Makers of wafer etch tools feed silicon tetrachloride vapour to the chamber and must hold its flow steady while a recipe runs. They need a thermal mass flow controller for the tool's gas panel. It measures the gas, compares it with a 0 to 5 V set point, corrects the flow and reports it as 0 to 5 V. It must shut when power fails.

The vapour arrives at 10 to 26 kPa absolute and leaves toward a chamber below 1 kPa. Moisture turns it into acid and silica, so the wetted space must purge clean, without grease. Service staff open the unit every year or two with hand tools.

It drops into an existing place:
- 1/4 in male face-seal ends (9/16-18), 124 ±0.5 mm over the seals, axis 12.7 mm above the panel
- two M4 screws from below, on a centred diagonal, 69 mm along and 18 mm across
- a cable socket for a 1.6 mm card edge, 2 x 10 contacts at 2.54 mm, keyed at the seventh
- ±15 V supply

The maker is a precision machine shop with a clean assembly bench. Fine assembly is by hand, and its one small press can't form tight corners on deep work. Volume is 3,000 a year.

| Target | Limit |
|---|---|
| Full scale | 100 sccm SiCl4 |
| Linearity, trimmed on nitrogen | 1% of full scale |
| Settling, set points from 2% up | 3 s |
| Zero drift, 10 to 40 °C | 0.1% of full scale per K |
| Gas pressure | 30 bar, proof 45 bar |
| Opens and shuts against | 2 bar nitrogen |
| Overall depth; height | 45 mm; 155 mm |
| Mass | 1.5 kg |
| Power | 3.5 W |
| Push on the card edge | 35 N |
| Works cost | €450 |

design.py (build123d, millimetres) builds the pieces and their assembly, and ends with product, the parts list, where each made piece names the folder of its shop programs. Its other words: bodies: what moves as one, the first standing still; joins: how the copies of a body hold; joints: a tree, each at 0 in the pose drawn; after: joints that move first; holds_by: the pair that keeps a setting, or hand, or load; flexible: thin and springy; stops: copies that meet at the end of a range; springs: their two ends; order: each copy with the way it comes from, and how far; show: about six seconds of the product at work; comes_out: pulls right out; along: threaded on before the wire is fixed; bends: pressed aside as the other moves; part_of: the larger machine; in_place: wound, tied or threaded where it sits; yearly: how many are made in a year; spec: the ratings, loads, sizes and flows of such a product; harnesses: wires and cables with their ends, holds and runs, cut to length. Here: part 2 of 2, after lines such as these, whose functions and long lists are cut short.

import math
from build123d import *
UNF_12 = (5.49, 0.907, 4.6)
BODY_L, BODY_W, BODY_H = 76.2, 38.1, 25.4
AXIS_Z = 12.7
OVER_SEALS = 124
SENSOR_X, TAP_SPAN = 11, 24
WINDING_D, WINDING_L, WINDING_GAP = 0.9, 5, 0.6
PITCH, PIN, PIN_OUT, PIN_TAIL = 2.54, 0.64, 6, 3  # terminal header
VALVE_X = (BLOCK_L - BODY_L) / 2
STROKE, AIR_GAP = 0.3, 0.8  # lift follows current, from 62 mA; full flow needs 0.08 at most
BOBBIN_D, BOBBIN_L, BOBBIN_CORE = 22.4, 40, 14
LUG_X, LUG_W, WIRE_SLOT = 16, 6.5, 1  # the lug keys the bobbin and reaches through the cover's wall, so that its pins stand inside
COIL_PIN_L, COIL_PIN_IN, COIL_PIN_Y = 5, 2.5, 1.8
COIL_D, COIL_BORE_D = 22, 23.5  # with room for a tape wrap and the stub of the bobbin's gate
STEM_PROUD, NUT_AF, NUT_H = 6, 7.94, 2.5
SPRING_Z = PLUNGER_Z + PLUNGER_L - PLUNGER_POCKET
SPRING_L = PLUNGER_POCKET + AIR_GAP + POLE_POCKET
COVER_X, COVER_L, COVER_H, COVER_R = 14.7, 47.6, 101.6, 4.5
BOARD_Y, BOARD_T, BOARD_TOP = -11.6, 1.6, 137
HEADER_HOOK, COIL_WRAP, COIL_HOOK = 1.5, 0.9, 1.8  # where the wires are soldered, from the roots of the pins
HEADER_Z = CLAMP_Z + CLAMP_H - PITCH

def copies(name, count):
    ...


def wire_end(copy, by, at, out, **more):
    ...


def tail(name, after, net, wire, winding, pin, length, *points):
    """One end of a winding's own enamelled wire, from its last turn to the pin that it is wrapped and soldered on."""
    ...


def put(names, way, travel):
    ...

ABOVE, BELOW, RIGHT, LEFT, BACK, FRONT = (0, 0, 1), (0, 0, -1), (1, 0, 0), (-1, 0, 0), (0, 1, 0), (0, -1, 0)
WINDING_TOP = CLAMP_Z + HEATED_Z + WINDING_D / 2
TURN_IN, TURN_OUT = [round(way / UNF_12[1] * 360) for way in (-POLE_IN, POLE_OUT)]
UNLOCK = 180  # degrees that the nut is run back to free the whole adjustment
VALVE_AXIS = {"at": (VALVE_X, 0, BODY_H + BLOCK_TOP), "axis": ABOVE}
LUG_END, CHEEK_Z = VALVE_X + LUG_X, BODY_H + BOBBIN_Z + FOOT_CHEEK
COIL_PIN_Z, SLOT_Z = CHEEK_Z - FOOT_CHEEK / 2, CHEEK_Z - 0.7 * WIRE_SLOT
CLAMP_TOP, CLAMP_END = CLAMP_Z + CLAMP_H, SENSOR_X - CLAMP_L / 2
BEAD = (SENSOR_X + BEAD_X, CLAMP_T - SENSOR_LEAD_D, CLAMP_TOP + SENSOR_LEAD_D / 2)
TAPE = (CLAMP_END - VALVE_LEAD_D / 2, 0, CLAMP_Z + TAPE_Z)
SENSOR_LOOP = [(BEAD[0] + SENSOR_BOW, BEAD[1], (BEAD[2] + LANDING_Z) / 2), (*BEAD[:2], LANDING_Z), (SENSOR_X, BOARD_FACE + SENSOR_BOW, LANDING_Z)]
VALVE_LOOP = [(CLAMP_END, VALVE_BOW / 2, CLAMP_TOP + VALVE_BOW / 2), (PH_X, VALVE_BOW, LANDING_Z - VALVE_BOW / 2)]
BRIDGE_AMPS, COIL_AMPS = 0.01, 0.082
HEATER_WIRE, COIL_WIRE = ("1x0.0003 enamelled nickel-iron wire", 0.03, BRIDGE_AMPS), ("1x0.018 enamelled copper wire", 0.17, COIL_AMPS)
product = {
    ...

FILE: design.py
    "joints": [
        {"name": "valve", "type": "slide", "on": "frame", "moves": "plunger", **VALVE_AXIS, "range": [0, STROKE]},
        {"name": "adjuster", "type": "screw", "on": "frame", "moves": "pole", **VALVE_AXIS, "pitch": UNF_12[1], "range": [TURN_IN, TURN_OUT],
         "after": {"lock": UNLOCK}, "holds_by": ["Lock nut-1", "Valve block-1"]},
        {"name": "lock", "type": "screw", "on": "pole", "moves": "nut", **VALVE_AXIS, "pitch": UNF_12[1], "range": [0, round(STEM_PROUD / UNF_12[1] * 360) + 60], "comes_out": True},
    ],
    "stops": [
        {"joint": "valve", "at": 0, "between": ["Valve tip-1", "Nozzle-1"]}, {"joint": "valve", "at": STROKE, "between": ["Plunger-1", "Sleeve-1"]},
        {"joint": "adjuster", "at": TURN_IN, "between": ["Pole-1", "Sleeve-1"]}, {"joint": "adjuster", "at": TURN_OUT, "between": ["Pole-1", "Valve block-1"]},
        {"joint": "lock", "at": 0, "between": ["Lock nut-1", "Valve block-1"]},
    ],
    "springs": [{"copy": "Closing spring-1", "from": ["plunger", (VALVE_X, 0, BODY_H + SPRING_Z)], "to": ["pole", (VALVE_X, 0, BODY_H + SPRING_Z + SPRING_L)]}],
    "bends": [["Guide spring-1", "Shim-1"], ["Guide spring-2", "Hub spacer-1"]],
    # supply and signals come by the user's socket on the card edge; the case is earthed through the board's screws and bracket
    "harnesses": [
        # the windings' ends lie slack between the foam blocks; the two inner ends share the middle pin
        *[tail(f"{name} winding, {'outer' if outer else 'inner'} end", "Header pins-1", net if outer else "MID", HEATER_WIRE,
               wire_end(copy, "lead", (SENSOR_X + side * (WINDING_GAP / 2 + outer * WINDING_L), 0, WINDING_TOP), ABOVE),
               wire_end("Header pins-1", "solder", (SENSOR_X + side * (outer * PITCH + PIN / 2), 0, HEADER_Z - PIN_TAIL), BELOW), 6.8 if outer else 6.2)
          for name, copy, side, net in (("Upstream", "Sensor winding-1", 1, "BRIDGE"), ("Downstream", "Sensor winding-2", -1, "RETURN")) for outer in (0, 1)],
        # the coil's start and finish lie varnished in the lug's slot
        *[tail(f"Coil {name}", "Coil-1", net, COIL_WIRE,
               wire_end("Coil-1", "lead", (VALVE_X + r, side * WIRE_SLOT / 4, CHEEK_Z), (1, 0, -1)),
               wire_end(copy, "solder", (LUG_END + COIL_WRAP, side * (COIL_PIN_Y - PIN / 2), COIL_PIN_Z), (-1, -2 * side, 0.5)),
               length, *[(x, side * WIRE_SLOT / 4, SLOT_Z) for x in (VALVE_X + r + WIRE_SLOT, LUG_END)])
          for name, copy, side, net, r, length in (("start", "Coil pin-1", -1, "+15V", BOBBIN_CORE / 2 + 0.2, 10), ("finish", "Coil pin-2", 1, "COIL", COIL_D / 2 - 0.2, 6.4))],
        # soldered at both ends, as 10 milliohms in a contact would move zero by 1.5 %; the loop lets the board come forward off the sensor's screws
        {"name": "Sensor lead", "after": "Base screw-2",
         "ends": {"header": wire_end("Header pins-1", "solder", (SENSOR_X, PIN / 2, CLAMP_TOP + HEADER_HOOK), BACK, row=RIGHT, pitch=PITCH),
                  "board": {"board": "Board-1", "ref": "J2", "after": "Bracket screw-1"}},
         "holds": {"bead": {"by": "glue", "on": "Sensor clamp-1", "at": BEAD, "along": RIGHT}},  # the PTFE is bought etched, so that epoxy takes
         "runs": [["header", 14, "bead"], {"via": ["bead", 46, *SENSOR_LOOP, "board"], "cover": "twisted"}],
         "wires": [["RETURN", "header.1", "board.1", "AWG28 PTFE blue", BRIDGE_AMPS], ["MID", "header.2", "board.2", "AWG28 PTFE white", 0],
                   ["BRIDGE", "header.3", "board.3", "AWG28 PTFE yellow", BRIDGE_AMPS]]},
        # soldered to the coil's pins on the bench; polyimide tape keeps it off the cover's wall and notch, and takes the pull of the plug
        {"name": "Valve lead", "after": "Coil-1",
         "ends": {"coil": wire_end("Coil pin-1", "solder", (LUG_END + COIL_HOOK, 0, COIL_PIN_Z + PIN / 2), ABOVE, row=BACK, pitch=2 * COIL_PIN_Y),
                  "board": {"board": "Board-1", "ref": "J3", "after": "Bracket screw-1"}},
         "holds": {"tape": {"by": "tape", "on": "Sensor clamp-1", "at": TAPE, "along": ABOVE, "after": "@coil"}},
         "runs": [["coil", 9, "tape"], {"via": ["tape", 29, *VALVE_LOOP, "board"], "cover": "twisted"}],
         "wires": [["+15V", "coil.1", "board.1", "AWG26 PTFE red", COIL_AMPS], ["COIL", "coil.2", "board.2", "AWG26 PTFE black", COIL_AMPS]]},
    ],
    "order": [
        # bare tube and base are laser-welded under argon, in a jig that sets the loop's height; they are passivated as one and leak tested before anything else goes on
        {"group": "capillary", "steps": [{"put": ["Sensor base-1"]}, put("Sensor tube-1", ABOVE, 10)]},
        {"group": "sensor", "steps": [
            {"put": ["@capillary"]}, {"put": copies("Sensor winding", 2), "in_place": "wound"},
            put("Sensor foam-1", BACK, 15), put("Sensor clamp-1", BACK, 15), put("Base screw-1", BELOW, 15), put(["Header bar-1", "Header pins-1"], FRONT, 15),
            put("Sensor foam-2", FRONT, 15), put("Sensor clamp-2", FRONT, 15), put("Clamp screw-1", BACK, 15), put("Clamp screw-2", FRONT, 15), put("Base screw-2", BELOW, 15)]},
        {"group": "inlet", "steps": [{"put": ["Fitting-1"]}, put("Inlet screen-1", LEFT, 5), put("Port O-ring-1", LEFT, 12)]},
        {"group": "outlet", "steps": [{"put": ["Fitting-2"]}, put("Port O-ring-2", RIGHT, 12)]},
        # the tip is vulcanised into its holder
        {"group": "armature", "steps": [
            {"put": ["Tip holder-1"]}, put("Valve tip-1", BELOW, 4),
            *[put(name, ABOVE, 16) for name in ("Shim-1", "Guide spring-1", "Hub spacer-1", "Spring spacer-2", "Guide spring-2", "Plunger-1")]]},
        {"group": "coil", "steps": [{"put": ["Bobbin-1"]}, put(copies("Coil pin", 2), RIGHT, 5), {"put": ["Coil-1"], "in_place": "wound"}]},
        {"group": "pole", "steps": [{"put": ["Pole-1"]}, put("Pole O-ring-1", BELOW, 10)]},
        {"group": "board", "steps": [{"put": ["Bracket-1"]}, put("Board-1", BACK, 10), put(copies("Board screw", 2), BACK, 10)]},
        {"group": "cover", "steps": [{"put": ["Cover-1"]}, *[{"put": [name], "path": [(way * 8, 0, 0), (0, 0, 6)]} for name, way in (("Card guide-1", -1), ("Card guide-2", 1))]]},
        {"put": ["Body-1"]}, put("Bypass plug-1", RIGHT, 55), put("@inlet", RIGHT, 12), put("@outlet", LEFT, 12),
        put(copies("Sensor O-ring", 2), ABOVE, 5), put("@sensor", ABOVE, 5), put(copies("Sensor screw", 4), ABOVE, 55),
        # the valve is stacked in the open, each piece centred by the one below; a key draws the pole's stem into the block, which comes last
        put("Nozzle O-ring-1", ABOVE, 5), put("Nozzle-1", ABOVE, 10), put("Spring spacer-1", ABOVE, 10), put("Flange O-ring-1", ABOVE, 10), put("@armature", ABOVE, 10),
        put("Rim washer-1", ABOVE, 25), put("Closing spring-1", ABOVE, 10), put("Sleeve-1", ABOVE, 45), put("@pole", ABOVE, 15), put("Flux washer-1", ABOVE, 65),
        put("@coil", ABOVE, 60), put("Wave washer-1", ABOVE, 20), put("Valve block-1", ABOVE, 85), put(copies("Valve screw", 4), BELOW, 35), put("Lock nut-1", ABOVE, 10),
        put("@board", FRONT, 20), put("Bracket-2", BACK, 20), put(copies("Bracket screw", 4), ABOVE, 115),
        put("@cover", ABOVE, 115), put(copies("Cover screw", 2), BACK, 10),
    ],
    "show": [
        {"move": {"lock": UNLOCK}, "seconds": 0.8}, {"move": {"adjuster": 120}, "seconds": 0.8}, {"move": {"adjuster": 0}, "seconds": 0.8}, {"move": {"lock": 0}, "seconds": 0.8},
        {"move": {"valve": STROKE}, "seconds": 1}, {"move": {"valve": STROKE / 3}, "seconds": 1}, {"move": {"valve": 0}, "seconds": 0.8},
    ],
    "spec": {
        # the supply is +15 V and -15 V about a common
        "size": [OVER_SEALS, None, BOARD_TOP], "grams": 1300, "volts": 15, "watts": 3, "bar": 34, "range_c": [5, 45], "celsius": [5, 45], "meets": ["SiCl4", "N2"],
        "mates": [["Fitting-1", "face seal 1/4 male", (OVER_SEALS / 2, 0, AXIS_Z), RIGHT], ["Fitting-2", "face seal 1/4 male", (-OVER_SEALS / 2, 0, AXIS_Z), LEFT],
                  ["Body-1", "MFC foot", (0, 0, 0), BELOW], ["Board-1", "card edge 2 x 10 at 2.54", (COVER_X, BOARD_Y, BOARD_TOP), ABOVE]],
        "wetted": ["Body-1", *copies("Fitting", 2), "Inlet screen-1", "Bypass plug-1", "Sensor base-1", "Sensor tube-1", "Nozzle-1", *copies("Spring spacer", 2),
                   *copies("Guide spring", 2), "Hub spacer-1", "Shim-1", "Rim washer-1", "Tip holder-1", "Valve tip-1", "Plunger-1", "Closing spring-1", "Sleeve-1", "Pole-1",
                   *copies("Port O-ring", 2), *copies("Sensor O-ring", 2), "Nozzle O-ring-1", "Flange O-ring-1", "Pole O-ring-1"],
        # 2.75 bar is the most that it shuts and opens against; this vapour arrives at 10 to 26 kPa absolute
        "flows": [{"of": "SiCl4 gas", "bar": 2.75, "in": (OVER_SEALS / 2 - 2, 0, AXIS_Z), "out": (2 - OVER_SEALS / 2, 0, AXIS_Z), "open": {"valve": STROKE}, "shut": {"valve": 0}}],
        "loads": [{"in": "Body-1", "bar": 34}, {"in": "Sleeve-1", "bar": 34}, {"on": "Board-1", "newtons": 40, "way": BELOW, "at": (COVER_X, BOARD_Y, BOARD_TOP)}],
    },
}
